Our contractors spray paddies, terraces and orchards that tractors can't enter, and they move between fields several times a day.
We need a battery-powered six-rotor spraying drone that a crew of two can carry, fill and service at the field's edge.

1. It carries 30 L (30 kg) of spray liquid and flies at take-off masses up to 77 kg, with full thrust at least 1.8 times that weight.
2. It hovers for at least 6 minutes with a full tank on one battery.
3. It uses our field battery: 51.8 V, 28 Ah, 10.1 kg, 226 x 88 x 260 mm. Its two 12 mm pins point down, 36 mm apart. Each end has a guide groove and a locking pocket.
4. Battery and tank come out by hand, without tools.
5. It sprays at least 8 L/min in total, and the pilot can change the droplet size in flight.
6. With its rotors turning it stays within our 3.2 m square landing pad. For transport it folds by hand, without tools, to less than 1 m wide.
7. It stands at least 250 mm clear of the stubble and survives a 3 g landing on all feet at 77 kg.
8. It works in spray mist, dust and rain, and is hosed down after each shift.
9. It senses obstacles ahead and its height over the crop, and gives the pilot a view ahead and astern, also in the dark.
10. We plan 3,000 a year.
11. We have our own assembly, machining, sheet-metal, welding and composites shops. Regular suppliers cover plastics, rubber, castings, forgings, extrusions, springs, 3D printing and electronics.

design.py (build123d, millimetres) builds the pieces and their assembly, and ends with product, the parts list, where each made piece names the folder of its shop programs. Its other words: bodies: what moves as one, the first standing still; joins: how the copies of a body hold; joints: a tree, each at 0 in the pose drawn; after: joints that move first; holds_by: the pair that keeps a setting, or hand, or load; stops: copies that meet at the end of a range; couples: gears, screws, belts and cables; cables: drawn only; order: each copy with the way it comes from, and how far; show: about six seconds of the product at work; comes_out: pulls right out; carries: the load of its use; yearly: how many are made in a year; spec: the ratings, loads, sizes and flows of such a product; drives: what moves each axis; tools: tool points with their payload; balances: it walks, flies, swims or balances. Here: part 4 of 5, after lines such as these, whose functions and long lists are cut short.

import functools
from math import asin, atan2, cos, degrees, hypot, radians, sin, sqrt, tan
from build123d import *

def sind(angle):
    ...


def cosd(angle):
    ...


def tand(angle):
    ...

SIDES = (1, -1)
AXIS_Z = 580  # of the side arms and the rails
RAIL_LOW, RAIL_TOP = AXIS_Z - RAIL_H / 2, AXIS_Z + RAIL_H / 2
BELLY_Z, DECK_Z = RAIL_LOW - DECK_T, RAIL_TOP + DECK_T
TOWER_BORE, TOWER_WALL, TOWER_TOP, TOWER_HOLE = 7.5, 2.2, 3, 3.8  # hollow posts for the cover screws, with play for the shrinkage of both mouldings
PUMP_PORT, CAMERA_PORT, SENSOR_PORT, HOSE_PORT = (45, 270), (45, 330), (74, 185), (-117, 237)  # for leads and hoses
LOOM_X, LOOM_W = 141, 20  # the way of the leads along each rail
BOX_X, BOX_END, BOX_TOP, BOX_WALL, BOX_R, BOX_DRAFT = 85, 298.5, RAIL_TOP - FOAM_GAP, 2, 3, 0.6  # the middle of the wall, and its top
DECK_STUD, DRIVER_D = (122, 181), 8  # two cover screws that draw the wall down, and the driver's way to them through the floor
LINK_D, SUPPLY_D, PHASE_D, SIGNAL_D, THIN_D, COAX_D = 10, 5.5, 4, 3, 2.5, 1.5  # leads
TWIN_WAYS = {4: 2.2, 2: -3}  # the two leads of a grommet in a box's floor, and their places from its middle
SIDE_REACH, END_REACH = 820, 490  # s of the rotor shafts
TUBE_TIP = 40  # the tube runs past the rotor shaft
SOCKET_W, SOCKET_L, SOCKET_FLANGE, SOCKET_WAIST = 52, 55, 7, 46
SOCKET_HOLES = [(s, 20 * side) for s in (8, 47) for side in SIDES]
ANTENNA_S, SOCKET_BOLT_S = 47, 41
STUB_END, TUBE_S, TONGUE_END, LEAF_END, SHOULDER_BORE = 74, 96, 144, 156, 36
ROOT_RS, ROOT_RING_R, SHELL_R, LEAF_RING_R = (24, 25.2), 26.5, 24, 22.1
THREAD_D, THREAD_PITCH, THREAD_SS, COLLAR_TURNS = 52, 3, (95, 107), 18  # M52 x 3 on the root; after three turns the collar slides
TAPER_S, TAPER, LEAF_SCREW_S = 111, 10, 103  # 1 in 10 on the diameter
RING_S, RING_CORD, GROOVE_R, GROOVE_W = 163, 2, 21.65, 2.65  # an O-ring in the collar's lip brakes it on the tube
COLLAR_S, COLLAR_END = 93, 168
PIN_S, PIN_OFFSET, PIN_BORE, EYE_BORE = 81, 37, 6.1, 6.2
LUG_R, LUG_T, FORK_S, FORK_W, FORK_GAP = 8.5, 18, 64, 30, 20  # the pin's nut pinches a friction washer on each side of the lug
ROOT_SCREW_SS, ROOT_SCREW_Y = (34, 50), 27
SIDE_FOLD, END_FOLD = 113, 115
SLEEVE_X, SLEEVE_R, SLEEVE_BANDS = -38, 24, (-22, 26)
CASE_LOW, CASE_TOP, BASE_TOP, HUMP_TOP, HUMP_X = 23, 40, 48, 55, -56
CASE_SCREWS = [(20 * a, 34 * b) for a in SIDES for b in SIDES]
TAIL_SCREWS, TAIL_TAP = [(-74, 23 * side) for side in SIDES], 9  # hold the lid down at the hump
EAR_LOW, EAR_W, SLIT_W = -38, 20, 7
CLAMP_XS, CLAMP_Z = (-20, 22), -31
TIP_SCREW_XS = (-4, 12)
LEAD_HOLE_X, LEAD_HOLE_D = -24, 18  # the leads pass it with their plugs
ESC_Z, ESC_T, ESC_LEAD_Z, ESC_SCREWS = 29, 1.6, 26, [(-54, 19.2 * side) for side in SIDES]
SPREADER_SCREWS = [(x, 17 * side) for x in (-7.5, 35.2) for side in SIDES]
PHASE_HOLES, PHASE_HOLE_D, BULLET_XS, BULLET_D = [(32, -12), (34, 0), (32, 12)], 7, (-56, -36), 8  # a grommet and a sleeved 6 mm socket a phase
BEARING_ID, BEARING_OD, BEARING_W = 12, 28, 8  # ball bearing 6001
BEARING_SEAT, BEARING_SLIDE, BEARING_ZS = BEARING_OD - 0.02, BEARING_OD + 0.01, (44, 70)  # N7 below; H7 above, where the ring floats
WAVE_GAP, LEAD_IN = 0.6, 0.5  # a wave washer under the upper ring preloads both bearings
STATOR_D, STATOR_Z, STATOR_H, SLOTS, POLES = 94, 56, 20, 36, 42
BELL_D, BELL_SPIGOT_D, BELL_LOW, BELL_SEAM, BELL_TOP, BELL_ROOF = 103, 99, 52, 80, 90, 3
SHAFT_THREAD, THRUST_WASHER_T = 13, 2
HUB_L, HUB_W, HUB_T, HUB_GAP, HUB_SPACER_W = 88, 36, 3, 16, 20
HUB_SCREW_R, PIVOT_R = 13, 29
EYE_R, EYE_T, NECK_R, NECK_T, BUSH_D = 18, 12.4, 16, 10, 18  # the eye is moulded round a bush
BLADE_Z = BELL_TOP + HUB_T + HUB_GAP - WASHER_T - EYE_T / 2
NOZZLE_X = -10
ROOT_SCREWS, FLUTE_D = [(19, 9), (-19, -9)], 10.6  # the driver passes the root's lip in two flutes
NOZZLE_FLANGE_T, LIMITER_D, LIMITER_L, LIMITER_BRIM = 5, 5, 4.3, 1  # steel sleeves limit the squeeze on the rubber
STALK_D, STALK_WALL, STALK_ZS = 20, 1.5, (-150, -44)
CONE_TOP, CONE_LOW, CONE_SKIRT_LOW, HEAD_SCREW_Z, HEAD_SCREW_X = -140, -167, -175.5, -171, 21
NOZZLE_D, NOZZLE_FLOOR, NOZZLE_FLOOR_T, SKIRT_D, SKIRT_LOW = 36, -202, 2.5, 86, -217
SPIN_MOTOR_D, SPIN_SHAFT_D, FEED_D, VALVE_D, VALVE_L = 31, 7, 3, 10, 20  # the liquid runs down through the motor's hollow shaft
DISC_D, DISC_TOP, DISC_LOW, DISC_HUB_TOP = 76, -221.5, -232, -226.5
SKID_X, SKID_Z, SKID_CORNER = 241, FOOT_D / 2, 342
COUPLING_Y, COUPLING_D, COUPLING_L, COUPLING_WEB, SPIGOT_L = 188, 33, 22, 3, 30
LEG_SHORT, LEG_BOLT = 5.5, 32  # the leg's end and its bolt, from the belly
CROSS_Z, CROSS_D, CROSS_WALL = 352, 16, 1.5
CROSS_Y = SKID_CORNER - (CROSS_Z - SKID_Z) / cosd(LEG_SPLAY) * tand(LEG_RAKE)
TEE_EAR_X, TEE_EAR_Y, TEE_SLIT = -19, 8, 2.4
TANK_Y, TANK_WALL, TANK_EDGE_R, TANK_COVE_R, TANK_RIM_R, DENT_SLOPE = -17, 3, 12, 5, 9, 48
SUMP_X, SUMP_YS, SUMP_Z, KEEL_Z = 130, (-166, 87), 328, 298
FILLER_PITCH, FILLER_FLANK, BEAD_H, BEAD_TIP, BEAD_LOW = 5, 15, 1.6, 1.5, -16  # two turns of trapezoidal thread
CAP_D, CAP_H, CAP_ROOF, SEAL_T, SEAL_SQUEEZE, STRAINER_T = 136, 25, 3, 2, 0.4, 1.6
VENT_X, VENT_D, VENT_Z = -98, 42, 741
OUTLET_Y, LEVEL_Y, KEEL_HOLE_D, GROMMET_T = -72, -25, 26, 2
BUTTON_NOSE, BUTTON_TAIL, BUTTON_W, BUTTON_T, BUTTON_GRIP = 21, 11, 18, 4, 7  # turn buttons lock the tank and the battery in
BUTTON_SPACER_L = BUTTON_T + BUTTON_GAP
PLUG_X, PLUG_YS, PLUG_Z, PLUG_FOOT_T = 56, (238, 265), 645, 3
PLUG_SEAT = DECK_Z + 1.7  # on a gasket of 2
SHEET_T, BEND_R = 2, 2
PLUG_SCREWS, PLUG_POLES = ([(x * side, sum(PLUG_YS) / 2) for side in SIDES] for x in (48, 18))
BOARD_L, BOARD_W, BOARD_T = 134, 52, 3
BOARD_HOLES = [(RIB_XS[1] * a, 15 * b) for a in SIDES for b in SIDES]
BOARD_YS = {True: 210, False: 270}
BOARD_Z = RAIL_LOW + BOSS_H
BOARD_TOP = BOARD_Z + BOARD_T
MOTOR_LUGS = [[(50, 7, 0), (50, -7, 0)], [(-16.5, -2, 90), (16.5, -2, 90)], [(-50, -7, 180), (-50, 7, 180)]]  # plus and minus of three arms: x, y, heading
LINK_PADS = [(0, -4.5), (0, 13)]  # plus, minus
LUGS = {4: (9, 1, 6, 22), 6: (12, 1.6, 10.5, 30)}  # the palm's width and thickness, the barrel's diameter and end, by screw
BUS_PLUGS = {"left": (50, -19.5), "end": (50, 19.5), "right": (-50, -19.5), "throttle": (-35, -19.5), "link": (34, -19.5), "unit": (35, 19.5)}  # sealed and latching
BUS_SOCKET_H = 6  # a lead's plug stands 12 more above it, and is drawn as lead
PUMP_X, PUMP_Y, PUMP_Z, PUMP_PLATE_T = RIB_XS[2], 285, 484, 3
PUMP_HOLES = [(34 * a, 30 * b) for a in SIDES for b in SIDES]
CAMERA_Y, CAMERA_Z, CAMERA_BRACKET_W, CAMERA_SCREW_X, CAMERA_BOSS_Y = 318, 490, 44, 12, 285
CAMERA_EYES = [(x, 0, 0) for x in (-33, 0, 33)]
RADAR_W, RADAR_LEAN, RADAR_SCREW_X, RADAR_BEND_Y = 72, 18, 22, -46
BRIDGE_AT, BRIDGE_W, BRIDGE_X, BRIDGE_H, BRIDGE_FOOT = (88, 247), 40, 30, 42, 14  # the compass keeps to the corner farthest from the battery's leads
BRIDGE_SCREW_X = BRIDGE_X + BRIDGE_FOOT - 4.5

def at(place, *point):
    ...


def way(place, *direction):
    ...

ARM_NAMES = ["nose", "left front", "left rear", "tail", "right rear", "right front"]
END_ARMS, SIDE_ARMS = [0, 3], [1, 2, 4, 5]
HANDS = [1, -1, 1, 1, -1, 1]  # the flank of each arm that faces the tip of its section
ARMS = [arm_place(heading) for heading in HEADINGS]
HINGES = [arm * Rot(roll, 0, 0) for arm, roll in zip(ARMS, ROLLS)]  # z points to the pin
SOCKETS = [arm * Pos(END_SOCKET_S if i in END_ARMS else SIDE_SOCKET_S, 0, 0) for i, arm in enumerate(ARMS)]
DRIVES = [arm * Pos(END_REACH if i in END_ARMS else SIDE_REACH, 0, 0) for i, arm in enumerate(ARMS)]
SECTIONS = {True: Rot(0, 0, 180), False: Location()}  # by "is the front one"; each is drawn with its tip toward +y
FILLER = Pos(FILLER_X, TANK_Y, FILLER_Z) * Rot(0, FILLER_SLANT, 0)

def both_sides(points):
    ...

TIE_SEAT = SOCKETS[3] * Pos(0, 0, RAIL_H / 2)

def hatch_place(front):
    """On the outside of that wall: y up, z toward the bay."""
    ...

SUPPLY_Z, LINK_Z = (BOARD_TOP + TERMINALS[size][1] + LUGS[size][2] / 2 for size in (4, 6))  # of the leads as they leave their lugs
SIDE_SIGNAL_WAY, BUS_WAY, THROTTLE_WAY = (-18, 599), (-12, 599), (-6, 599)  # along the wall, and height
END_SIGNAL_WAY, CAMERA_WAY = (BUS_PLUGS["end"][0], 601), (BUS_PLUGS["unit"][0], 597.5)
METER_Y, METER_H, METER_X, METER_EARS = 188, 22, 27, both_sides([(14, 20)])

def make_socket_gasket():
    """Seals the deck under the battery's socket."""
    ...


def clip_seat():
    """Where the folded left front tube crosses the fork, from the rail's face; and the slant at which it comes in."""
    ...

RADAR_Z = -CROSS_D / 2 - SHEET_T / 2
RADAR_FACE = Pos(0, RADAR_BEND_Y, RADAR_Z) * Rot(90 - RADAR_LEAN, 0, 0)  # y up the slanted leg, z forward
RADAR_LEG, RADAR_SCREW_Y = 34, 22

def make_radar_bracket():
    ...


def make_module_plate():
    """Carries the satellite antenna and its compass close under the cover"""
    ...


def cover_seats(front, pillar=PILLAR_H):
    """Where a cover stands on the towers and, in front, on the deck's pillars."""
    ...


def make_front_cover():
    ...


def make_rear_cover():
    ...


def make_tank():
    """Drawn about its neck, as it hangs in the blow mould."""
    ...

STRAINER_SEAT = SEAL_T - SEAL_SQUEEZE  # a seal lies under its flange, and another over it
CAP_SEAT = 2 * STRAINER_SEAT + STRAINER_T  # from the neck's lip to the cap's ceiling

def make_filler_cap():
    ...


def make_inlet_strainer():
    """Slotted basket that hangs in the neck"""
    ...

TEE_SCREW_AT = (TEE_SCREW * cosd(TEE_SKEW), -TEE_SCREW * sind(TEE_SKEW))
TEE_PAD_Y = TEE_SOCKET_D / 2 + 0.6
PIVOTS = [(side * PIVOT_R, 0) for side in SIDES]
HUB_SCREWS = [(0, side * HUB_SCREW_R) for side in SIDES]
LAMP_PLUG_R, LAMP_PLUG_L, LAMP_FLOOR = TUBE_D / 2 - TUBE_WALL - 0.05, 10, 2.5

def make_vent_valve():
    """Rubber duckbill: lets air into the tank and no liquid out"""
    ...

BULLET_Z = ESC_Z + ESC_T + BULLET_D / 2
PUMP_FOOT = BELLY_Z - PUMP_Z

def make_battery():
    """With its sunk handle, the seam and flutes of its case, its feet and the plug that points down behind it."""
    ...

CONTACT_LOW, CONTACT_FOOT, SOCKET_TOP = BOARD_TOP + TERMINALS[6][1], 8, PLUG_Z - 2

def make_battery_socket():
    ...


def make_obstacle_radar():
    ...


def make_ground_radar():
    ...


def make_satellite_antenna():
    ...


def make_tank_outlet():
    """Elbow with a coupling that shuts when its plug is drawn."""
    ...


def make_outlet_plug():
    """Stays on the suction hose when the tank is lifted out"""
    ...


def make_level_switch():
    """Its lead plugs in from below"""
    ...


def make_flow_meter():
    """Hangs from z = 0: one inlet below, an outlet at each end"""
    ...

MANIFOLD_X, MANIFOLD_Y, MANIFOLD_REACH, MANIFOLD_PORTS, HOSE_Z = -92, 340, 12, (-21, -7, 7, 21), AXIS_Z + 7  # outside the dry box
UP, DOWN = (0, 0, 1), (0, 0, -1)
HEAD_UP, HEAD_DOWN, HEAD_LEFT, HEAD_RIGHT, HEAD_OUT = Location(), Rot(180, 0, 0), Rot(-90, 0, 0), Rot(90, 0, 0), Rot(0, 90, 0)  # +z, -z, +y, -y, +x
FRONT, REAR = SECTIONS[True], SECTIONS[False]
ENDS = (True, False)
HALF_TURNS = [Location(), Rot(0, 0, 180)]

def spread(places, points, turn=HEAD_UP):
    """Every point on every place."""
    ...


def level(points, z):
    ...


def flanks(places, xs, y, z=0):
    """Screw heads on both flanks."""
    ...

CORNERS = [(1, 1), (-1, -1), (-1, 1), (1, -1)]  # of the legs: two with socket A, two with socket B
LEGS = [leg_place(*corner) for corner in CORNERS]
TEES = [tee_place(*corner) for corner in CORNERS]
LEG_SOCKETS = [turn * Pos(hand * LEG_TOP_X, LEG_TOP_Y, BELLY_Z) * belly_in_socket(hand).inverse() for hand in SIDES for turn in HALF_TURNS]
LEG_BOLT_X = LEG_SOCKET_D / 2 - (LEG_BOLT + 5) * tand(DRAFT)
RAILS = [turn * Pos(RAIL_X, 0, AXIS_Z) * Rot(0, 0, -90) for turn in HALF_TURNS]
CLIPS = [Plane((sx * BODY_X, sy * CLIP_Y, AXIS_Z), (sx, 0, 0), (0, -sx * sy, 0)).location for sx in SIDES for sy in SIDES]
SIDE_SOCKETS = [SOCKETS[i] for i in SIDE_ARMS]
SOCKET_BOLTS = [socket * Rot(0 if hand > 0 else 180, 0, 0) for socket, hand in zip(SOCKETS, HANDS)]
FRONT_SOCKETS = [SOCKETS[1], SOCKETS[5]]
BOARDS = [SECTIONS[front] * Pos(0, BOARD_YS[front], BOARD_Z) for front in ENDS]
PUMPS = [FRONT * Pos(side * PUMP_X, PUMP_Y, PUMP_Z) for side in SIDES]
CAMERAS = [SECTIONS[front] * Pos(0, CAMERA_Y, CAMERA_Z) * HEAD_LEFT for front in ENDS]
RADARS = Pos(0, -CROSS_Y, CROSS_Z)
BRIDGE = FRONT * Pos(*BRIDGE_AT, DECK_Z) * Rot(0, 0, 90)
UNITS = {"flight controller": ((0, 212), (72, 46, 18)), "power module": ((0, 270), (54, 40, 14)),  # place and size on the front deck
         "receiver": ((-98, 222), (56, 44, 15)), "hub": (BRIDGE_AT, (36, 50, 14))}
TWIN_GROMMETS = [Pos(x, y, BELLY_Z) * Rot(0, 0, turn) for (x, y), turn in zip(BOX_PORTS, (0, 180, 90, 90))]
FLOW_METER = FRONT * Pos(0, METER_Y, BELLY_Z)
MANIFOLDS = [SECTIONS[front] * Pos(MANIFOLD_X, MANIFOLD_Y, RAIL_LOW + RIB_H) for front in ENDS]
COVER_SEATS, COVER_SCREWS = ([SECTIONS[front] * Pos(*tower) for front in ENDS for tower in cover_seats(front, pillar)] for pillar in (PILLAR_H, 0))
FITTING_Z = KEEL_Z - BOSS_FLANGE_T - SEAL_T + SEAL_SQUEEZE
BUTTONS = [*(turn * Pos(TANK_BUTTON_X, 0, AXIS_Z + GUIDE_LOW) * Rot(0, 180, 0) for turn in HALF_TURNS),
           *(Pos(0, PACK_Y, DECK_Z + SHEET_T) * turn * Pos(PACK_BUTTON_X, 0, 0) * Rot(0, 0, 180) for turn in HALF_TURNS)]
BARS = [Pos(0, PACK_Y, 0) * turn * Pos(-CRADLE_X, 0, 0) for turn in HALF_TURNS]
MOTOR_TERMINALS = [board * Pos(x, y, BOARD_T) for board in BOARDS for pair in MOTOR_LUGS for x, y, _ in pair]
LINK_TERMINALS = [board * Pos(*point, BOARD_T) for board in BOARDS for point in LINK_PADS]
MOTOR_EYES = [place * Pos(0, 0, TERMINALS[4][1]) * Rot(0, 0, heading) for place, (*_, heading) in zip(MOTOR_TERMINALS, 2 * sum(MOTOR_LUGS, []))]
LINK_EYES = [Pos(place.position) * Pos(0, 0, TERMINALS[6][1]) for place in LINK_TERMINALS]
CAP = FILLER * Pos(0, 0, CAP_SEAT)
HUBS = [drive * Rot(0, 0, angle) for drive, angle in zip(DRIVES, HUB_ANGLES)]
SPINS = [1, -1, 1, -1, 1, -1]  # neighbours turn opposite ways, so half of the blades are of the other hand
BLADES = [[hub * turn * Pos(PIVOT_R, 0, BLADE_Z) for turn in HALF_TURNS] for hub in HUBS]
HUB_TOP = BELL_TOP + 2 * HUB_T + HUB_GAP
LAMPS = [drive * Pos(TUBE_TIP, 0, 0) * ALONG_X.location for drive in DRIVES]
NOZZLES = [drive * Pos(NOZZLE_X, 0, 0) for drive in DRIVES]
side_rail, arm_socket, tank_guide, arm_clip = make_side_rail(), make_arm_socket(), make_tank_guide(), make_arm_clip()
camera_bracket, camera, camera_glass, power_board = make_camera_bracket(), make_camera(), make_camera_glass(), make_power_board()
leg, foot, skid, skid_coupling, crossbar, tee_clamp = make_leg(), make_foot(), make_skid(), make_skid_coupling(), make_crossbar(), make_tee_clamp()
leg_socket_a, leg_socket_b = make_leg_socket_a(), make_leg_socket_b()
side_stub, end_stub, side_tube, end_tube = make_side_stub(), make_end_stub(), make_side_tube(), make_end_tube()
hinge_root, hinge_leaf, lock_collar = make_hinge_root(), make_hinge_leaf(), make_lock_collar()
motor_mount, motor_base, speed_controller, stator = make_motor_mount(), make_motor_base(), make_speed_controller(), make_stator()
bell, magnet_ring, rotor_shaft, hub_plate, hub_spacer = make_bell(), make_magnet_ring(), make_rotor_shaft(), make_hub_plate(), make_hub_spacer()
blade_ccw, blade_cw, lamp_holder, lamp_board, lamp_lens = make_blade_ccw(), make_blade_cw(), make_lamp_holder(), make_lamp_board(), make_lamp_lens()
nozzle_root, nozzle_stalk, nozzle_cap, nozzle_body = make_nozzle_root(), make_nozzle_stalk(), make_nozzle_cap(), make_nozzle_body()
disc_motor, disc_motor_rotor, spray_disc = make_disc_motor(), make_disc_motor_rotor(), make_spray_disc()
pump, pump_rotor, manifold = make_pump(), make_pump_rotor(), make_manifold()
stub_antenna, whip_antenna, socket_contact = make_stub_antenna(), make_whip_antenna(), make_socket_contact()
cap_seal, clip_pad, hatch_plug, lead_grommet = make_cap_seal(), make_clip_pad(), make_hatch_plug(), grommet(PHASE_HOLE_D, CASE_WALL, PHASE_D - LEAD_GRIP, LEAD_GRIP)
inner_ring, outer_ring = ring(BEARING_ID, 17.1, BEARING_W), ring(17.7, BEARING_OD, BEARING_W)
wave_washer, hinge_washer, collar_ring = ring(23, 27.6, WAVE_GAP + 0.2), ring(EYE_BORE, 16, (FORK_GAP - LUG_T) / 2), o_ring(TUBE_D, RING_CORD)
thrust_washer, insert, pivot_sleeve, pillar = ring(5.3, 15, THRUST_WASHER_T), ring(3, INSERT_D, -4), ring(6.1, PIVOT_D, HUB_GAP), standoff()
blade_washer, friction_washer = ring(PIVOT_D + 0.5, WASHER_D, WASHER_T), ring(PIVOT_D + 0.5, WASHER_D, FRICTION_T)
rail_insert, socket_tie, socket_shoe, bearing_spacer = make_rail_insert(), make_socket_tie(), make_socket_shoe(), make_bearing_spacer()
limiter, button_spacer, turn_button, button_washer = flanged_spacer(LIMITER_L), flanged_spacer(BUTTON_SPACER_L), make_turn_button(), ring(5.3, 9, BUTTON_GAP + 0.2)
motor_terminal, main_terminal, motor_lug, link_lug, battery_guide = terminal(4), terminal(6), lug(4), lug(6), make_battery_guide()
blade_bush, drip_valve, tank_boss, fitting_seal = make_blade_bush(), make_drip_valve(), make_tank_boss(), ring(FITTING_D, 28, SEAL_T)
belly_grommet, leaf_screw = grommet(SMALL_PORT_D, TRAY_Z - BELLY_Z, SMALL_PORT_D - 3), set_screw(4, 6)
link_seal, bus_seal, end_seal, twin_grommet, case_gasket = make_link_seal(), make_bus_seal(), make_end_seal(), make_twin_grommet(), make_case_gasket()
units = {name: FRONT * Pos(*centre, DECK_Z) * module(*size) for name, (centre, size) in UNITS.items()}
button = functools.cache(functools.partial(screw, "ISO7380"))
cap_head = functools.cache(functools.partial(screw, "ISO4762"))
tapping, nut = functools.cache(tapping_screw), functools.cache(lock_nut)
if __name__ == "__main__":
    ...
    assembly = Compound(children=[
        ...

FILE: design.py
        *[p * Pos(0, 0, BUTTON_T - 0.2) * button_washer for p in BUTTONS],  # Button washer
        *[p * HEAD_DOWN * button_spacer for p in BUTTONS],  # Button spacer
        *[p * Pos(0, 0, BUTTON_SPACER_L + LIMITER_BRIM) * button(3, 12) for p in BUTTONS],  # Button screw
        Pos(0, 0, DECK_Z) * make_socket_gasket(),  # Socket gasket-1
        Location() * make_battery_socket(),  # Battery socket-1
        *[Pos(pole) * socket_contact for pole in PLUG_POLES],  # Socket contact
        *[Pos(x, y, CONTACT_LOW + CONTACT_FOOT) * cap_head(6, 16) for x, y in PLUG_POLES],  # Contact screw
        *[Pos(x, y, PLUG_SEAT + PLUG_FOOT_T) * button(3, 8) for x, y in PLUG_SCREWS],  # Plug screw
        Location() * make_battery(),  # Battery-1
        *[p * power_board for p in BOARDS],  # Power board
        *[p * tapping(2.9, 9.5) for p in spread(BOARDS, level(BOARD_HOLES, BOARD_T))],  # Board screw
        *[p * motor_terminal for p in MOTOR_TERMINALS],  # Motor terminal
        *[p * motor_lug for p in MOTOR_EYES],  # Motor lug
        *[p * Pos(0, 0, LUGS[4][1]) * button(4, 6) for p in MOTOR_EYES],  # Lug screw
        *[p * main_terminal for p in [*LINK_TERMINALS, *(Pos(x, y, BOARD_TOP) for x, y in PLUG_POLES)]],  # Main terminal
        *[p * link_lug for p in LINK_EYES],  # Link lug
        *[p * Pos(0, 0, LUGS[6][1]) * button(6, 10) for p in LINK_EYES],  # Link screw
        BRIDGE * make_module_plate(),  # Module plate-1
        *[p * button(3, 5) for p in spread([BRIDGE], both_sides([(BRIDGE_SCREW_X, 0, SHEET_T)]))],  # Module screw
        units["flight controller"],  # Flight controller-1
        BRIDGE * Pos(0, 0, BRIDGE_H) * make_satellite_antenna(),  # Satellite antenna-1
        units["power module"],  # Power module-1
        units["receiver"],  # Receiver-1
        units["hub"],  # Bus hub-1
        *[p * stub_antenna for p in spread(FRONT_SOCKETS, [(ANTENNA_S, 0, DECK_Z - AXIS_Z)])],  # Stub antenna
        *[p * whip_antenna for p in spread(FRONT_SOCKETS, [(ANTENNA_S, 0, BELLY_Z - AXIS_Z)], HEAD_DOWN)],  # Whip antenna
        FRONT * make_front_cover(),  # Front cover-1
        REAR * make_rear_cover(),  # Rear cover-1
        *[p * HEAD_DOWN * insert for p in COVER_SEATS],  # Cover insert
        *[p * Pos(0, 0, -TOWER_TOP) * HEAD_DOWN * cap_head(3, 8) for p in COVER_SCREWS],  # Cover screw
        *[FRONT * Pos(*stud, DECK_Z) * pillar for stud in both_sides([DECK_STUD])],  # Cover pillar
        *[SECTIONS[front] * camera_bracket for front in ENDS],  # Camera bracket
        *[p * tapping(3.5, 13) for p in spread([FRONT, REAR], both_sides([(CAMERA_SCREW_X, CAMERA_BOSS_Y, BELLY_Z - SHEET_T)]), HEAD_DOWN)],  # Bracket screw
        *[p * camera for p in CAMERAS],  # Camera
        *[p * camera_glass for p in spread(CAMERAS, CAMERA_EYES)],  # Camera glass
        *[p * button(3, 8) for p in spread(CAMERAS, both_sides([(CAMERA_SCREW_X, 0, -SHEET_T)]), HEAD_DOWN)],  # Camera screw
        FILLER * make_tank(),  # Tank-1
        Pos(VENT_X, TANK_Y, VENT_Z) * make_vent_valve(),  # Vent valve-1
        FILLER * Pos(0, 0, STRAINER_SEAT) * make_inlet_strainer(),  # Inlet strainer-1
        *[FILLER * Pos(0, 0, z - SEAL_T) * cap_seal for z in (CAP_SEAT, STRAINER_SEAT)],  # Cap seal
        CAP * make_filler_cap(),  # Filler cap-1
        *[Pos(0, y, KEEL_Z) * tank_boss for y in (OUTLET_Y, LEVEL_Y)],  # Tank boss
        *[Pos(0, y, FITTING_Z) * fitting_seal for y in (OUTLET_Y, LEVEL_Y)],  # Fitting seal
        Pos(0, OUTLET_Y, FITTING_Z) * make_tank_outlet(),  # Tank outlet-1
        Pos(0, OUTLET_Y, FITTING_Z) * make_outlet_plug(),  # Outlet plug-1
        Pos(0, LEVEL_Y, FITTING_Z) * make_level_switch(),  # Level switch-1
        FLOW_METER * make_flow_meter(),  # Flow meter-1
        *[p * button(3, 6) for p in spread([FLOW_METER], level(METER_EARS, -3), HEAD_DOWN)],  # Meter screw
        *[p * pump for p in PUMPS],  # Pump
        *[p * pump_rotor for p in PUMPS],  # Pump rotor
        *[p * tapping(3.5, 13) for p in spread(PUMPS, level(PUMP_HOLES, PUMP_FOOT - PUMP_PLATE_T), HEAD_DOWN)],  # Pump screw
        *[p * manifold for p in MANIFOLDS],  # Manifold
        *[p * leg for p in LEGS],  # Leg
        *[p * foot for p in LEGS],  # Foot
        *[p * leg_socket_a for p in LEG_SOCKETS[:2]],  # Leg socket A
        *[p * leg_socket_b for p in LEG_SOCKETS[2:]],  # Leg socket B
        *[p * button(4, 40) for p in spread(LEG_SOCKETS, [(LEG_BOLT_X, 0, -LEG_BOLT)], HEAD_OUT)],  # Leg bolt
        *[p * nut(4) for p in spread(LEG_SOCKETS, [(-LEG_BOLT_X, 0, -LEG_BOLT)], Rot(0, -90, 0))],  # Leg nut
        *[Pos(side * SKID_X, 0, SKID_Z) * Rot(0, 0, 90) * skid for side in SIDES],  # Skid
        *[Pos(sx * SKID_X, sy * COUPLING_Y, SKID_Z) * HEAD_LEFT * skid_coupling for sx, sy in CORNERS],  # Skid coupling
        *[turn * Pos(0, CROSS_Y, CROSS_Z) * crossbar for turn in HALF_TURNS],  # Crossbar
        *[p * tee_clamp for p in TEES],  # Tee clamp
        *[p * tapping(2.9, 16) for p in spread(TEES, [(TEE_EAR_X, -TEE_EAR_Y, 0)], HEAD_RIGHT)],  # Tee screw
        *[p * tapping(2.9, 9.5) for p in spread(TEES, [(TEE_SCREW_AT[0], -TEE_PAD_Y, TEE_SCREW_AT[1])], HEAD_RIGHT)],  # Crossbar screw
        RADARS * make_radar_bracket(),  # Radar bracket-1
        RADARS * RADAR_FACE * Pos(0, 2, SHEET_T / 2) * make_obstacle_radar(),  # Obstacle radar-1
        *[p * button(3, 8) for p in spread([RADARS * RADAR_FACE], both_sides([(RADAR_SCREW_X, RADAR_SCREW_Y, -SHEET_T / 2)]), HEAD_DOWN)],  # Radar screw
        RADARS * Pos(0, 0, RADAR_Z - SHEET_T / 2) * make_ground_radar(),  # Ground radar-1
        *[p * button(4, 25) for p in spread([RADARS], both_sides([(RADAR_SCREW_X, 0, CROSS_D / 2)]))],  # Radar bolt
        *[p * arm_socket for p in SOCKETS],  # Arm socket
        *[p * button(5, 10) for p in spread(SIDE_SOCKETS, level(SOCKET_HOLES, BELLY_Z - AXIS_Z), HEAD_DOWN)],  # Floor screw
        *[p * button(5, 10) for p in spread(SIDE_SOCKETS, level(SOCKET_HOLES, DECK_Z - AXIS_Z))],  # Deck screw
        *[p * button(6, 55) for p in spread(SOCKET_BOLTS, [(SOCKET_BOLT_S, SOCKET_WAIST / 2, 0)], HEAD_LEFT)],  # Socket bolt
        *[p * nut(6) for p in spread(SOCKET_BOLTS, [(SOCKET_BOLT_S, -SOCKET_WAIST / 2, 0)], HEAD_RIGHT)],  # Socket nut
        *[ARMS[i] * side_stub for i in SIDE_ARMS],  # Side stub
        *[ARMS[i] * end_stub for i in END_ARMS],  # End stub
        *[p * hinge_root for p in HINGES],  # Hinge root
        *[p * button(4, 8) for p in flanks(HINGES, ROOT_SCREW_SS, ROOT_SCREW_Y)],  # Root screw
        *[p * button(6, 40) for p in spread(HINGES, [(PIN_S, FORK_W / 2, PIN_OFFSET)], HEAD_LEFT)],  # Hinge pin
        *[p * nut(6) for p in spread(HINGES, [(PIN_S, -FORK_W / 2, PIN_OFFSET)], HEAD_RIGHT)],  # Hinge nut
        *[p * hinge_leaf for p in HINGES],  # Hinge leaf
        *[p * hinge_washer for p in flanks(HINGES, [PIN_S], LUG_T / 2, PIN_OFFSET)],  # Hinge washer
        *[p * leaf_screw for p in spread(HINGES, [(LEAF_SCREW_S, 0, SHELL_R - 0.2)])],  # Leaf screw
        *[p * collar_ring for p in spread(HINGES, [(RING_S, 0, 0)], HEAD_OUT)],  # Collar ring
        *[p * lock_collar for p in spread(HINGES, [(COLLAR_S, 0, 0)], HEAD_OUT)],  # Lock collar
        *[ARMS[i] * side_tube for i in SIDE_ARMS],  # Side tube
        *[ARMS[i] * end_tube for i in END_ARMS],  # End tube
        *[p * motor_mount for p in DRIVES],  # Motor mount

        *[p * button(4, 6) for p in flanks(DRIVES, TIP_SCREW_XS, SLEEVE_R + 0.05)],  # Tip screw
        *[p * cap_head(4, 20) for p in spread(DRIVES, [(x, -EAR_W / 2 - 0.12, CLAMP_Z) for x in CLAMP_XS], HEAD_RIGHT)],  # Clamp screw
        *[p * speed_controller for p in DRIVES],  # Speed controller
        *[p * button(3, 6) for p in spread(DRIVES, level(ESC_SCREWS, ESC_Z + ESC_T))],  # Controller screw
        *[p * button(3, 10) for p in spread(DRIVES, level(SPREADER_SCREWS, ESC_Z + ESC_T))],  # Spreader screw
        *[p * Pos(0, 0, CASE_TOP) * case_gasket for p in DRIVES],  # Case gasket
        *[p * motor_base for p in DRIVES],  # Motor base
        *[p * lead_grommet for p in spread(DRIVES, level(PHASE_HOLES, BASE_TOP), HEAD_DOWN)],  # Lead grommet
        *[p * cap_head(3, 25) for p in spread(DRIVES, level(CASE_SCREWS + TAIL_SCREWS, CASE_LOW), HEAD_DOWN)],  # Case screw
        *[p * stator for p in DRIVES],  # Stator
        *[p * outer_ring for p in spread(DRIVES, [(0, 0, z) for z in BEARING_ZS])],  # Bearing outer ring
        *[p * inner_ring for p in spread(DRIVES, [(0, 0, z) for z in BEARING_ZS])],  # Bearing inner ring
        *[p * Pos(0, 0, BEARING_ZS[0] + BEARING_W) * bearing_spacer for p in DRIVES],  # Bearing spacer
        *[p * Pos(0, 0, BEARING_ZS[1] - WAVE_GAP) * wave_washer for p in DRIVES],  # Wave washer
        *[p * rotor_shaft for p in HUBS],  # Rotor shaft
        *[p * thrust_washer for p in spread(HUBS, [(0, 0, BEARING_ZS[0])], HEAD_DOWN)],  # Thrust washer
        *[p * button(5, 12) for p in spread(HUBS, [(0, 0, BEARING_ZS[0] - THRUST_WASHER_T)], HEAD_DOWN)],  # Shaft screw
        *[p * bell for p in HUBS],  # Bell
        *[p * magnet_ring for p in HUBS],  # Magnet ring
        *[p * hub_plate for p in spread(HUBS, [(0, 0, BELL_TOP), (0, 0, HUB_TOP - HUB_T)])],  # Hub plate
        *[p * hub_spacer for p in spread(HUBS, [(0, 0, BELL_TOP + HUB_T)])],  # Hub spacer
        *[p * button(4, 30) for p in spread(HUBS, level(HUB_SCREWS, HUB_TOP))],  # Hub screw
        *[p * button(6, 30) for p in spread(HUBS, level(PIVOTS, HUB_TOP))],  # Blade bolt
        *[p * pivot_sleeve for p in spread(HUBS, level(PIVOTS, BELL_TOP + HUB_T))],  # Pivot sleeve
        *[p * blade_washer for p in spread(HUBS, level(PIVOTS, BLADE_Z + EYE_T / 2))],  # Blade washer
        *[p * friction_washer for p in spread(HUBS, level(PIVOTS, BELL_TOP + HUB_T))],  # Friction washer
        *[p * blade_ccw for pair in BLADES[0::2] for p in pair],  # Blade CCW
        *[p * blade_cw for pair in BLADES[1::2] for p in pair],  # Blade CW
        *[p * blade_bush for pair in BLADES for p in pair],  # Blade bush
        *[p * lamp_holder for p in LAMPS],  # Lamp holder
        *[p * Pos(0, 0, LAMP_FLOOR) * lamp_board for p in LAMPS],  # Lamp board
        *[p * Pos(0, 0, LAMP_FLOOR) * lamp_lens for p in LAMPS],  # Lamp lens
        *[p * nozzle_root for p in NOZZLES],  # Nozzle root
        *[p * limiter for p in spread(NOZZLES, level(ROOT_SCREWS, EAR_LOW))],  # Nozzle spacer
        *[p * button(3, 12) for p in spread(NOZZLES, level(ROOT_SCREWS, EAR_LOW - LIMITER_L - LIMITER_BRIM), HEAD_DOWN)],  # Nozzle screw
        *[p * nozzle_stalk for p in spread(NOZZLES, [(0, 0, sum(STALK_ZS) / 2)], HEAD_OUT)],  # Nozzle stalk
        *[p * nozzle_cap for p in NOZZLES],  # Nozzle cap
        *[p * nozzle_body for p in NOZZLES],  # Nozzle body
        *[p * disc_motor for p in NOZZLES],  # Disc motor
        *[p * turn * Pos(HEAD_SCREW_X, 0, HEAD_SCREW_Z) * HEAD_OUT * button(3, 12) for p in NOZZLES for turn in HALF_TURNS],  # Head screw
        *[p * Pos(0, 0, CONE_LOW) * drip_valve for p in NOZZLES],  # Drip valve
        *[p * disc_motor_rotor for p in NOZZLES],  # Disc motor rotor
        *[p * spray_disc for p in NOZZLES],  # Spray disc
        *[p * Pos(0, 0, DISC_LOW) * HEAD_DOWN * cap_head(2, 5) for p in NOZZLES],  # Disc screw
    ])


# ---- The product ----

BLACK, GRAPHITE, ANODISED, RED, STEEL = "black plastic", "#2a2a2d paint", "#2a2a2d anodised", "#f03a1e plastic", "stainless steel"
NYLON_GF, NYLON_CF, CAST, WROUGHT, EXTRUDED, PLATE = "PA6-GF30", "PA6-CF30", "aluminium A380", "aluminium 6061-T6", "aluminium 6063-T6", "aluminium 5052-H32"


def made(name, material, finish, **more):
    return {name: {"folder": name.lower().replace(" ", "_"), "material": material, "finish": finish, **more}}


def bought(name, what, grams, finish=BLACK, material="plastic", **more):
    return {name: {"bought": what, "grams": grams, "finish": finish, "material": material, **more}}


def standard(size, *names, finish=STEEL):
    return {name: {"bought": size, "finish": finish} for name in names}


def thread(male, d, pitch, start, end):
    return {"male": male, "d": d, "pitch": pitch, "from": list(start), "to": list(end)}


def copies(name, index, each=1):
    """The copies of a piece that belong to one arm, leg or end."""
    return [f"{name}-{index * each + k + 1}" for k in range(each)]


def one(name, index=0):
    return f"{name}-{index + 1}"


def every(name, count):
    return copies(name, 0, count)


def stub(i):
    return one("End stub", END_ARMS.index(i)) if i in END_ARMS else one("Side stub", SIDE_ARMS.index(i))


def tube(i):
    return one("End tube", END_ARMS.index(i)) if i in END_ARMS else one("Side tube", SIDE_ARMS.index(i))


def blades(i):
    return copies("Blade CCW" if SPINS[i] > 0 else "Blade CW", i // 2, 2)


def leg_socket_copy(k):
    return one("Leg socket A" if k < 2 else "Leg socket B", k % 2)


def put(names, direction=UP, travel=40, place=Location()):
    return {"put": [names] if isinstance(names, str) else names, "from": way(place, *direction), "travel": travel}


def group(name, steps, direction, travel, place=Location()):
    return [{"group": name, "steps": steps}, put("@" + name, direction, travel, place)]


OUT, IN, LEFT, RIGHT = (1, 0, 0), (-1, 0, 0), (0, 1, 0), (0, -1, 0)
COLLAR_OPEN = 360 * COLLAR_TURNS
BLADE_CORNER = (PIVOT_R - HUB_SPACER_W / 2, HUB_W / 2)
BLADE_FOLD = round(180 - degrees(atan2(BLADE_CORNER[1], BLADE_CORNER[0]) + asin(NECK_R / hypot(*BLADE_CORNER))), 1)
CLIP_OF = {1: 0, 2: 1, 5: 2, 4: 3}  # the fork that takes each side arm


def stowed(i):
    """Blades laid along the arm: outward on the front side arms, which pass over the filler, inward on the others."""
    turn, aside = -90 if i in (1, 5) else 90, {2: -5, 4: 5}.get(i, 0)  # the rear ones keep clear of the front collars
    return {f"{ARM_NAMES[i]} blade 1": aside + turn, f"{ARM_NAMES[i]} blade 2": aside - turn}


def before_folding(i):
    """The collar is run back and the blades are stowed; a front side arm also waits for the rear one, over which its nozzle swings."""
    rear = {1: 2, 5: 4}.get(i)
    first = {**before_folding(rear), f"{ARM_NAMES[rear]} fold": SIDE_FOLD} if rear else {}
    return {**first, f"{ARM_NAMES[i]} collar.turn": COLLAR_OPEN, **stowed(i)}


def arm_bodies(i):
    name = ARM_NAMES[i]
    fixed = {"Hinge leaf": 1, "Hinge washer": 2, "Leaf screw": 1, "Motor mount": 1, "Tip screw": 4, "Clamp screw": 2, "Speed controller": 1,
             "Controller screw": 2, "Spreader screw": 4, "Case gasket": 1, "Motor base": 1, "Lead grommet": 3, "Case screw": 6, "Stator": 1, "Wave washer": 1,
             "Bearing outer ring": 2, "Lamp holder": 1, "Lamp board": 1, "Lamp lens": 1, "Nozzle root": 1, "Nozzle spacer": 2, "Nozzle screw": 2,
             "Nozzle stalk": 1, "Nozzle cap": 1, "Nozzle body": 1, "Disc motor": 1, "Head screw": 2, "Drip valve": 1}
    turning = {"Rotor shaft": 1, "Bearing inner ring": 2, "Bearing spacer": 1, "Thrust washer": 1, "Shaft screw": 1, "Bell": 1, "Magnet ring": 1, "Hub plate": 2,
               "Hub spacer": 1, "Hub screw": 2, "Blade bolt": 2, "Pivot sleeve": 2, "Blade washer": 2, "Friction washer": 2}
    return {f"{name} arm": [tube(i), *(c for piece, each in fixed.items() for c in copies(piece, i, each))],
            f"{name} collar": [one("Lock collar", i), one("Collar ring", i)],
            f"{name} rotor": [c for piece, each in turning.items() for c in copies(piece, i, each)],
            **{f"{name} blade {k + 1}": [copy, copies("Blade bush", i, 2)[k]] for k, copy in enumerate(blades(i))},
            f"{name} disc": [one("Disc motor rotor", i), one("Spray disc", i), one("Disc screw", i)]}


def arm_joints(i):
    name, hinge, drive = ARM_NAMES[i], HINGES[i], DRIVES[i]
    return [{"name": f"{name} fold", "type": "hinge", "on": "frame", "moves": f"{name} arm", "at": at(hinge, PIN_S, 0, PIN_OFFSET), "axis": way(hinge, *RIGHT),
             "range": [0, END_FOLD if i in END_ARMS else SIDE_FOLD], "after": before_folding(i),
             "holds_by": [one("Lock collar", i), one("Hinge root", i)]},
            {"name": f"{name} collar", "type": "turn-slide", "on": f"{name} arm", "moves": f"{name} collar", "at": at(hinge, COLLAR_S, 0, 0), "axis": way(hinge, *OUT),
             "range": [0, COLLAR_TURNS * THREAD_PITCH]},
            {"name": f"{name} rotor", "type": "hinge", "on": f"{name} arm", "moves": f"{name} rotor", "at": at(drive, 0, 0, BEARING_ZS[1]), "axis": way(drive, *UP)},
            *({"name": f"{name} blade {k + 1}", "type": "hinge", "on": f"{name} rotor", "moves": f"{name} blade {k + 1}", "at": place.position, "axis": way(place, *UP),
               "range": [-BLADE_FOLD, BLADE_FOLD], "holds_by": [copies("Friction washer", i, 2)[k], blades(i)[k]]} for k, place in enumerate(BLADES[i])),
            {"name": f"{name} disc", "type": "hinge", "on": f"{name} arm", "moves": f"{name} disc", "at": at(NOZZLES[i], 0, 0, NOZZLE_FLOOR), "axis": way(drive, *UP)}]


def arm_stops(i):
    name = ARM_NAMES[i]
    hinge = [one("Hinge leaf", i), one("Hinge root", i)]
    shut = {"at": END_FOLD, "between": hinge} if i in END_ARMS else {"at": SIDE_FOLD, "between": [tube(i), one("Arm clip", CLIP_OF[i])]}
    return [{"joint": f"{name} fold", "at": 0, "between": [tube(i), one("Hinge root", i)]}, {"joint": f"{name} fold", **shut},
            {"joint": f"{name} collar.slide", "at": 0, "between": [one("Lock collar", i), one("Hinge leaf", i)]},
            *({"joint": f"{name} blade {k + 1}", "at": side * BLADE_FOLD, "between": [copy, one("Hub spacer", i)]} for k, copy in enumerate(blades(i)) for side in SIDES)]


def arm_joins(i):
    pairs = [("Stator", "Motor base", "glue"), ("Magnet ring", "Bell", "glue"), ("Rotor shaft", "Bell", "press"),
             ("Lamp board", "Lamp holder", "glue"), ("Lamp lens", "Lamp holder", "glue"), ("Lamp holder", "Motor mount", "glue"),
             ("Nozzle stalk", "Nozzle root", "glue"), ("Nozzle stalk", "Nozzle cap", "glue")]
    return [*([one(a, i), one(b, i), how] for a, b, how in pairs), *([stub(i), one(seat, i), "glue"] for seat in ("Hinge root", "Arm socket")),
            [tube(i), one("Hinge leaf", i), "glue"], [tube(i), one("Motor mount", i), "clamp"], [one("Bearing outer ring", 2 * i), one("Motor base", i), "press"],
            *([c, one("Motor base", i), "press"] for c in copies("Lead grommet", i, 3)),
            *([c, one("Hinge leaf", i), "glue"] for c in copies("Hinge washer", i, 2)), *([*pair, "overmould"] for pair in zip(blades(i), copies("Blade bush", i, 2)))]


def flank_steps(name, i, place):
    screws = copies(name, i, 4)
    return [put(screws[0::2], LEFT, 12, place), put(screws[1::2], RIGHT, 12, place)]


def root_steps(i):
    socket, bolt, hinge = SOCKETS[i], SOCKET_BOLTS[i], HINGES[i]
    steps = [put(one("Arm socket", i)), put(stub(i), OUT, 60, socket), put(one("Socket bolt", i), LEFT, 60, bolt), put(one("Socket nut", i), RIGHT, 15, bolt),
             put(one("Hinge root", i), OUT, 60, hinge), *flank_steps("Root screw", i, hinge)]
    if i in SIDE_ARMS:
        return [*group(f"{ARM_NAMES[i]} root", steps, UP, 80), put(copies("Floor screw", SIDE_ARMS.index(i), 4), DOWN, 15)]
    k = END_ARMS.index(i)
    shoe = [put(one("Socket shoe", k), DOWN, 20, socket), put(copies("Shoe screw", k, 4), DOWN, 20, socket)]
    return [*group(f"{ARM_NAMES[i]} root", steps + shoe, UP, 80), put(copies("Shoe foot screw", k, 3), DOWN, 15)]


def pair_steps(piece, i, directions, travel, place):
    return [put(c, toward, travel, place) for c, toward in zip(copies(piece, i, 2), directions)]


def arm_steps(i):
    """The controller's own leads are drawn down through the mount and along the arm to the board."""
    name, drive, hinge = ARM_NAMES[i], DRIVES[i], HINGES[i]
    step = lambda piece, direction=UP, travel=30, each=1: put(copies(piece, i, each), direction, travel, drive)
    lamp = [step("Lamp holder"), step("Lamp board", OUT, 12), step("Lamp lens", OUT, 12)]
    arm = [step("Hinge leaf"), *pair_steps("Hinge washer", i, (LEFT, RIGHT), 10, hinge), put(tube(i), OUT, 65, drive), put(one("Leaf screw", i), UP, 10, hinge),
           *group(f"{name} collar", [step("Lock collar"), step("Collar ring", OUT, 10)], OUT, SIDE_REACH, drive), step("Motor mount", OUT, 130),
           *flank_steps("Tip screw", i, drive), step("Clamp screw", RIGHT, 30, 2)]
    return [*group(f"{name} boom", arm, OUT, 75, drive), put(one("Hinge pin", i), LEFT, 43, hinge), put(one("Hinge nut", i), RIGHT, 12, hinge),
            step("Speed controller"), step("Controller screw", UP, 20, 2), step("Spreader screw", UP, 22, 4), *group(f"{name} lamp", lamp, OUT, 25, drive)]


def drive_steps(i):
    """The motor is held 50 above the case, on its own long leads, while these are plugged in; then it closes the case."""
    name, drive = ARM_NAMES[i], DRIVES[i]
    step = lambda piece, direction=UP, travel=30, each=1: put(copies(piece, i, each), direction, travel, drive)
    outer, inner = copies("Bearing outer ring", i, 2), copies("Bearing inner ring", i, 2)
    rotor = [step("Bell"), step("Rotor shaft", UP, 50), step("Magnet ring", DOWN)]
    motor = [step("Motor base"), step("Lead grommet", each=3), step("Wave washer", UP, 15), put([outer[1], inner[1]], UP, 15, drive), step("Stator"),
             *group(f"{name} bell", rotor, UP, 45, drive), step("Bearing spacer", DOWN, 36), put([outer[0], inner[0]], DOWN, 18, drive),
             step("Thrust washer", DOWN, 10), step("Shaft screw", DOWN, 18)]
    head = [step("Nozzle body"), put([one("Disc motor", i), one("Disc motor rotor", i)], UP, 70, drive), step("Drip valve", UP, 10),
            step("Spray disc", DOWN), step("Disc screw", DOWN, 20)]
    return [step("Case gasket", UP, 15), *group(f"{name} motor", motor, UP, 50, drive), step("Case screw", DOWN, 30, 6),
            step("Nozzle root", DOWN, 25), step("Nozzle spacer", DOWN, 30, 2), step("Nozzle screw", DOWN, 36, 2), step("Nozzle stalk", DOWN), step("Nozzle cap", DOWN, 15),
            *group(f"{name} nozzle", head, DOWN, 35, drive), *pair_steps("Head screw", i, (OUT, IN), 15, drive)]


def propeller_steps(i):
    """The blade bolts clamp the plates on the sleeves, round which the blades swing."""
    plates, sleeves, washers, rubbers, screws, bolts = (copies(piece, i, 2) for piece in ("Hub plate", "Pivot sleeve", "Blade washer", "Friction washer", "Hub screw", "Blade bolt"))
    stack = lambda *layers: [put(names, UP, 35, DRIVES[i]) for names in layers]
    moulded = [step for copy, bush in zip(blades(i), copies("Blade bush", i, 2)) for step in group(copy.lower(), [put(bush), put(copy)], UP, 35, DRIVES[i])]
    return [*stack(plates[0], one("Hub spacer", i), sleeves, rubbers), *moulded, *stack(washers, plates[1], screws, bolts)]


def board_steps(k):
    mains = copies("Main terminal", k, 2) + copies("Main terminal", 2, 2) * k
    return [*group(f"board {k + 1}", [put(one("Power board", k)), put(copies("Motor terminal", k, 6) + mains)], UP, 70), put(copies("Board screw", k, 4), UP, 60)]


def button_steps(k):
    return [put(one("Turn button", k), IN, 12, BUTTONS[k]), *(put(one(piece, k), UP, 14, BUTTONS[k]) for piece in ("Button washer", "Button spacer", "Button screw"))]


def rail_steps(k):
    outward = (SIDES[k], 0, 0)
    inserts = [put(name, toward, 70, RAILS[k]) for name, toward in zip(copies("Rail insert", k, 2), (OUT, IN))]
    steps = [put(one("Side rail", k)), *inserts, put(copies("Insert screw", k, 4), outward, 10),
             put(one("Tank guide", k), (-SIDES[k], 0, 0)), put(copies("Guide screw", k, 2), DOWN, 15),
             put(copies("Arm clip", k, 2), outward), put(copies("Clip screw", k, 8), outward, 12),
             *(put(name, (0, -side, 0), 8, CLIPS[c] * clip_seat()) for c in (2 * k, 2 * k + 1) for name, side in zip(copies("Clip pad", c, 2), SIDES))]
    return group(f"rail {k + 1}", steps, UP, 250)


LEAD_SEALS, BOX_GASKETS = ("Link seal", "Bus seal", "End seal"), ("Front box gasket-1", "Rear box gasket-1")
COVER_FIXINGS = [range(len(cover_seats(True))), range(len(cover_seats(True)), len(COVER_SEATS))]  # which inserts and screws belong to each cover


def deck_steps(k, name):
    section_place = SECTIONS[ENDS[k]]
    steps = [put(one(name)), put(one("Socket tie", k)), put(copies("Tie foot screw", k, 2), DOWN, 15), put(BOX_GASKETS[k], DOWN, 10)]
    fittings = [put([*every("Deck grommet", 2), *every("Sensor grommet", 2), "Cover gasket-1"], UP, 8)] * ENDS[k]
    return [*group(name.lower(), steps + fittings, UP, 40), put(copies("Tie screw", k, 4), UP, 15, section_place * TIE_SEAT),
            put(one("Hatch plug", k), UP, 10, section_place * hatch_place(ENDS[k]))]


def leg_steps(k):
    socket, tee = LEG_SOCKETS[k], TEES[k]
    return [put(one("Leg", k)), {"put": [one("Foot", k)], "in_place": "poured"}, put(one("Tee clamp", k), UP, 240, socket), put(one("Tee screw", k), RIGHT, 15, tee),
            put(leg_socket_copy(k), UP, 50, socket), put(one("Leg bolt", k), OUT, 45, socket), put(one("Leg nut", k), IN, 12, socket)]


def runner_steps(side):
    steps = [put(one("Skid", SIDES.index(side)))]
    for k, (sx, sy) in enumerate(CORNERS):
        if sx == side:
            steps += [put(one("Skid coupling", k), (0, sy, 0)), *group(f"leg {k + 1}", leg_steps(k), (0, sy, 0), 40)]
    return steps


def gear_steps():
    return [*group("left runner", runner_steps(1), OUT, 40), put(every("Crossbar", 2), IN), *group("right runner", runner_steps(-1), IN, 40),
            *(put(one("Crossbar screw", k), RIGHT, 12, tee) for k, tee in enumerate(TEES))]


def camera_steps(k):
    place = CAMERAS[k]
    steps = [put(one("Camera bracket", k)), put([one("Camera", k), *copies("Camera glass", k, 3)], UP, 20, place), put(copies("Camera screw", k, 2), DOWN, 10, place)]
    return [*group(f"camera {k + 1}", steps, DOWN, 20), put(copies("Bracket screw", k, 2), DOWN, 15)]


def cover_steps(k, name):
    inserts, screws = ([one(piece, n) for n in COVER_FIXINGS[k]] for piece in ("Cover insert", "Cover screw"))
    pillars = [] if k else [put(every("Cover pillar", 2), DOWN, 15)]
    return [*group(name.lower(), [put(one(name)), put(inserts, DOWN, 10), *pillars], UP, 130), put(screws, DOWN, 100)]


ARM_INDEXES = range(len(ARMS))
# Every screw in a metal thread goes in with medium thread locker, which no join names
ORDER = [
    put(["Front floor-1", "Rear floor-1"]), put(["Front section-1", "Rear section-1"]), put(every("Tray screw", 6), DOWN, 15),
    put(every("Belly grommet", 3) + every("Twin grommet", 4), DOWN, 10),
    *board_steps(0), *board_steps(1), put(every("Manifold", 2), UP, 70), *(step for i in ARM_INDEXES for step in root_steps(i)), *rail_steps(0), *rail_steps(1),
    *(step for i in ARM_INDEXES for step in arm_steps(i)), *(put(every(piece, 2), UP, 36) for piece in LEAD_SEALS),
    *(put(every(piece, count), UP, 50) for piece, count in (("Motor lug", 12), ("Lug screw", 12), ("Link lug", 4), ("Link screw", 4))),
    *deck_steps(0, "Front deck"), *deck_steps(1, "Rear deck"), put(every("Deck screw", 16), UP, 15),
    *group("landing gear", gear_steps(), DOWN, 200), put(every("Rail bolt", 8), UP, 75),
    *group("cradle", [put("Battery cradle-1"), *(step for k, bar in enumerate(BARS) for step in (put(one("Battery guide", k), OUT, 10, bar),
                                                                                               put(copies("Bar screw", k, 2), IN, 10, bar)))], UP, 230),
    put(every("Cradle screw", 4), UP, 10), put("Socket gasket-1"), put(["Battery socket-1", *every("Socket contact", 2)]), put(every("Plug screw", 2), UP, 10),
    put(every("Contact screw", 2), UP, 65), put("Flow meter-1", DOWN), put(every("Meter screw", 2), DOWN, 10),
    *(put([one("Pump", k), one("Pump rotor", k)], DOWN) for k in range(2)), put(every("Pump screw", 8), DOWN, 14), *camera_steps(0), *camera_steps(1),
    *group("radars", [put("Radar bracket-1"), put("Obstacle radar-1", UP, 20, RADAR_FACE), put(every("Radar screw", 2), DOWN, 10, RADAR_FACE)], DOWN, 60),
    put("Ground radar-1", DOWN), put(every("Radar bolt", 2), UP, 28),
    put(["Flight controller-1", "Power module-1", "Receiver-1", "Bus hub-1"]), put("Module plate-1"), put(every("Module screw", 2), UP, 10), put("Satellite antenna-1"),
    *(step for i in ARM_INDEXES for step in drive_steps(i)),
    *cover_steps(0, "Front cover"), *cover_steps(1, "Rear cover"), put(every("Stub antenna", 2), UP, 12), put(every("Whip antenna", 2), DOWN, 12),
    *group("tank", [put("Tank-1"), put(every("Tank boss", 2), DOWN, 10), put(every("Fitting seal", 2), DOWN, 5),
                    put(["Tank outlet-1", "Outlet plug-1", "Level switch-1"], DOWN, 60), put("Vent valve-1", UP, 16),
                    *group("strainer", [put("Inlet strainer-1"), put("Cap seal-2", DOWN, 50, FILLER)], UP, 50, FILLER),
                    {"group": "cap", "steps": [put("Filler cap-1"), put("Cap seal-1", DOWN, 30, FILLER)]},
                    {**put("@cap", UP, CAP_H, FILLER), "lead": FILLER_PITCH, "at": FILLER.position}], UP, 460),
    put("Battery-1", UP, 330), *(step for k in range(4) for step in button_steps(k)), *(step for i in ARM_INDEXES for step in propeller_steps(i)),
]

RED_WIRE, BLACK_WIRE, HOSE = "red rubber", "black rubber", "#30343a plastic"
POLES_OF = ((1, RED_WIRE), (-1, BLACK_WIRE))
SIGNAL_Z, TRUNK_Z, DUCT_Z = AXIS_Z + 13, AXIS_Z + 20, AXIS_Z + 6  # layers of leads between floor and deck
SOCKET_Z, XT30_Z, DECK_LEAD_Z = BOARD_TOP + BUS_SOCKET_H, BOARD_TOP + 11, DECK_Z + 8  # the sockets of the boards, and of the units on the deck
OVER_Z, SEAL_IN, SEAL_OUT = RAIL_TOP - 4, BOX_X - 12, BOX_X + 4  # over the link's leads; a lead runs straight between these
GAP_X, TURN_Y, DUCT_Y = 122, BOX_END + 6.5, 90  # beside the battery, where hoses cross a section outside its box, the ducts' mouths
COIL_S, COIL_R, COIL_STEP, COIL_CORNERS = 140, 14, 11, 22  # a loose coil in each tube pays out what the fold takes
COIL_END = COIL_S + COIL_STEP * (COIL_CORNERS + 2)


def lead(d, finish, *runs):
    """A cable along runs of (body, place, corner, ...), each corner rounded to a little over three diameters."""
    corners = [(body, at(place, *point)) for body, place, *points in runs for point in points]
    ways = [(b - a).normalized() for (_, a), (_, b) in zip(corners, corners[1:])]
    through = [[*corners[0], ways[0]]]
    for (body, corner), before, after in zip(corners[1:], ways, ways[1:]):
        tangent = max(3.1 * d * tand(before.get_angle(after) / 2), 0.5)
        through += [[body, corner - before * tangent, before], [body, corner + after * tangent, after]]
    return {"d": d, "finish": finish, "through": [*through, [*corners[-1], ways[-1]]]}


def bay(front, *points):
    return "frame", SECTIONS[front], *points


def on_board(front, plug, *heights):
    return "frame", BOARDS[front is False], *((*plug, z - BOARD_Z) for z in heights)


def coil(y, z):
    """Three and a half turns along a tube, from the side on which a lead comes in."""
    start = degrees(atan2(z, y))
    return [(COIL_S + k * COIL_STEP, COIL_R * cosd(start + 60 * k), COIL_R * sind(start + 60 * k)) for k in range(COIL_CORNERS)]


def through_side(front, side, hole, *xs):
    """Points on the line of a hole in a side seal."""
    return bay(front, *((side * x, BOARD_YS[front] + hole[0], hole[1]) for x in xs))


def arm_cables(i):
    """From the section's board and manifold through the fold to the controller, and from there to motor, lamp and nozzle."""
    front, end, hand, body, arm, drive = i in (0, 1, 5), i in END_ARMS, HANDS[i], f"{ARM_NAMES[i]} arm", ARMS[i], DRIVES[i]
    side, board_y = 0 if end else hand, BOARD_YS[front]
    eyes, (*_, barrel, lug_end) = MOTOR_EYES[6 * (not front) + 2 * (1 - side):], LUGS[4]
    mouth = lambda inward, y, z: ("frame", SOCKETS[i], (-inward, y, z))
    fold = lambda y, z: (("frame", arm, (STUB_END, y, z)), (body, arm, (TUBE_S + 8, y, z), (COIL_S - 26, y, z), *coil(y, z)))
    cables = []
    for (pole, finish), eye in zip(POLES_OF, eyes):
        if end:
            way_in = [("frame", eye, (TURN_Y + 1 - board_y - MOTOR_LUGS[1][0][1], 0, barrel / 2)), mouth(-14, 3 * pole, -7)]
        elif front:
            way_in = [("frame", eye, (lug_end + 20, 0, barrel / 2)), mouth(15, 3 * pole, -7)]
        else:
            way_in = [("frame", eye, (GAP_X + 2.5 + 3 * pole * side - MOTOR_LUGS[0][0][0], 0, barrel / 2)), mouth(24.5 - 4.3 * pole * hand, 3 * pole, -7)]
        cables.append(lead(SUPPLY_D, finish, ("frame", eye, (lug_end, 0, barrel / 2)), *way_in, *fold(3 * pole, -7), (body, arm, (COIL_END, -3 * pole, 7)),
                           (body, drive, (LEAD_HOLE_X - 0.5, -3 * pole, 7), (LEAD_HOLE_X - 0.5, -3 * pole, ESC_LEAD_Z))))
    plug = BUS_PLUGS[("end", "left", "right")[side]]
    if end:
        way_in = [on_board(front, plug, SOCKET_Z, END_SIGNAL_WAY[1]), bay(front, (plug[0], TURN_Y + 5, END_SIGNAL_WAY[1])), mouth(10, -5, 13)]
    else:
        y = board_y + SIDE_SIGNAL_WAY[0]
        way_in = [on_board(front, plug, SOCKET_Z, SIDE_SIGNAL_WAY[1]), through_side(front, side, SIDE_SIGNAL_WAY, SEAL_IN, SEAL_OUT + 2),
                  bay(front, (side * (SEAL_OUT + 16), y, SIGNAL_Z), *[(side * (GAP_X + 3), y, SIGNAL_Z)] * (not front)), mouth(24, -5 * hand, 13)]
    cables.append(lead(SIGNAL_D, BLACK_WIRE, *way_in, *fold(-5 * hand, 10), (body, arm, (COIL_END - 16, 13 * hand, -2), (COIL_END + 14, 9 * hand, 12)),
                       (body, drive, (-60, 0, 13), (LEAD_HOLE_X - 6, 0, 13), (LEAD_HOLE_X - 6, 0, ESC_LEAD_Z))))
    port_x, port_y = MANIFOLD_X + MANIFOLD_PORTS[(3, 2, 1)[side]], MANIFOLD_Y - MANIFOLD_REACH
    if end:
        way_in = [bay(front, (port_x, TURN_Y + 6, HOSE_Z)), mouth(14, 9, 7)]
    else:
        beside = [(GAP_X - 15 * front, TURN_Y, HOSE_Z)] if side > 0 else [] if front else [(1 - GAP_X, 245, HOSE_Z)]
        way_in = [bay(front, (port_x, TURN_Y, HOSE_Z), *beside), mouth(40 if front else 24, 9 * hand, 7)]
    cables.append(lead(5, HOSE, bay(front, (port_x, port_y, HOSE_Z)), *way_in, *fold(8 * hand, 6),
                       (body, arm, (COIL_END, -9 * hand, -7)), (body, drive, (-70, 0, -7), (NOZZLE_X - 1.5, 0, -7), (NOZZLE_X - 1.5, 0, -70),
                        (NOZZLE_X, 0, -110), (NOZZLE_X, 0, CONE_LOW + VALVE_L - 10))))
    down_x, disc_x, beside_x = LEAD_HOLE_X + 5.4, NOZZLE_X + 3.3, NOZZLE_X + 6.8
    cables.append(lead(THIN_D, BLACK_WIRE, (body, drive, (down_x, -1.6, ESC_LEAD_Z), (down_x, -1.6, 10), (disc_x, 0, -4), (disc_x, 0, -70), (beside_x, 0, -110), (beside_x, 0, CONE_LOW))))
    cables.append(lead(2, BLACK_WIRE, (body, drive, (down_x, 1.6, ESC_LEAD_Z), (down_x, 1.6, 12), (20, 0, 0), (TUBE_TIP + LAMP_FLOOR, 0, 0))))
    return cables + [lead(PHASE_D, BLACK_WIRE, (body, drive, (BULLET_XS[1], y, BULLET_Z), (x, y, BULLET_Z), (x, y, STATOR_Z - 3.5))) for x, y in PHASE_HOLES]


def unit(name, x, y, z=DECK_LEAD_Z):
    """A point on a unit of the front deck, in shares of its half length and half width."""
    (middle_x, middle_y), (length, width, _) = UNITS[name]
    return middle_x + x * length / 2, middle_y + y * width / 2, z

def right_duct(hole, z, duct_z):
    """From the front box's bus seal to the rear one's."""
    x = LOOM_X - 5.5
    return [through_side(True, 1, hole, SEAL_IN, SEAL_OUT + 2), bay(True, (x, BOARD_YS[True] + hole[0], z), (x, DUCT_Y + 50, z), (x, DUCT_Y, duct_z)),
            bay(False, (-x, DUCT_Y, duct_z), (1.5 - GAP_X, 190, z), (1.5 - GAP_X, BOARD_YS[False] + hole[0], z)), through_side(False, -1, hole, SEAL_OUT + 2, SEAL_IN)]


def supply_cables():
    """The link between the boards, the bus in the opposite duct, and a throttle lead from the flight controller to each board."""
    cables, lug_end, (port_x, port_y) = [], LUGS[6][3], PUMP_PORT
    for (pole, finish), (_, y) in zip(POLES_OF, LINK_PADS):
        duct_x, duct_z, gap_x, front_x = LOOM_X + 2, DUCT_Z - 2 - 6 * pole, GAP_X + 5.6 - 5.2 * pole, LOOM_X + 0.7 - 5.2 * pole
        cables.append(lead(LINK_D, finish, through_side(False, 1, (y, LINK_Z), lug_end, SEAL_OUT),
                           bay(False, (gap_x, BOARD_YS[False] + y, TRUNK_Z + 1), (gap_x, 190, TRUNK_Z + 1), (gap_x + 4, 140, duct_z + 8), (duct_x, DUCT_Y, duct_z)),
                           bay(True, (-duct_x, DUCT_Y, duct_z), (-front_x, 130, duct_z + 8), (-front_x, 165, TRUNK_Z), (-front_x, BOARD_YS[True] + y, TRUNK_Z + 1)),
                           through_side(True, -1, (y, LINK_Z), SEAL_OUT, lug_end)))
    link, throttle, high = BUS_PLUGS["link"], BUS_PLUGS["throttle"], DECK_LEAD_Z + 3
    down = lambda side, z: bay(True, unit("flight controller", 0.8 * side, 1, high), (side * 29, 245, high), (side * (port_x + 1), port_y - 9, high), (side * (port_x + 1), port_y - 9, z))
    return [*cables, lead(SIGNAL_D, BLACK_WIRE, on_board(True, link, SOCKET_Z, BUS_WAY[1]), *right_duct(BUS_WAY, TRUNK_Z - 1.5, DUCT_Z - 1),
                          on_board(False, (-40, -2), OVER_Z), on_board(False, (link[0], 0), OVER_Z), on_board(False, link, OVER_Z, SOCKET_Z)),
            lead(THIN_D, BLACK_WIRE, down(-1, OVER_Z), on_board(True, throttle, OVER_Z, SOCKET_Z)),
            lead(THIN_D, BLACK_WIRE, down(1, SIGNAL_Z), bay(True, (62, 232, SIGNAL_Z)), through_side(True, 1, THROTTLE_WAY, 62), *right_duct(THROTTLE_WAY, TRUNK_Z + 2.5, DUCT_Z + 4),
                 on_board(False, (-55, -6), SIGNAL_Z + 5), on_board(False, throttle, SIGNAL_Z + 5, SOCKET_Z))]


def twin_way(k, d):
    """Where the lead of that diameter passes a twin grommet."""
    return tuple(at(TWIN_GROMMETS[k], TWIN_WAYS[d], 0, 0))[:2]
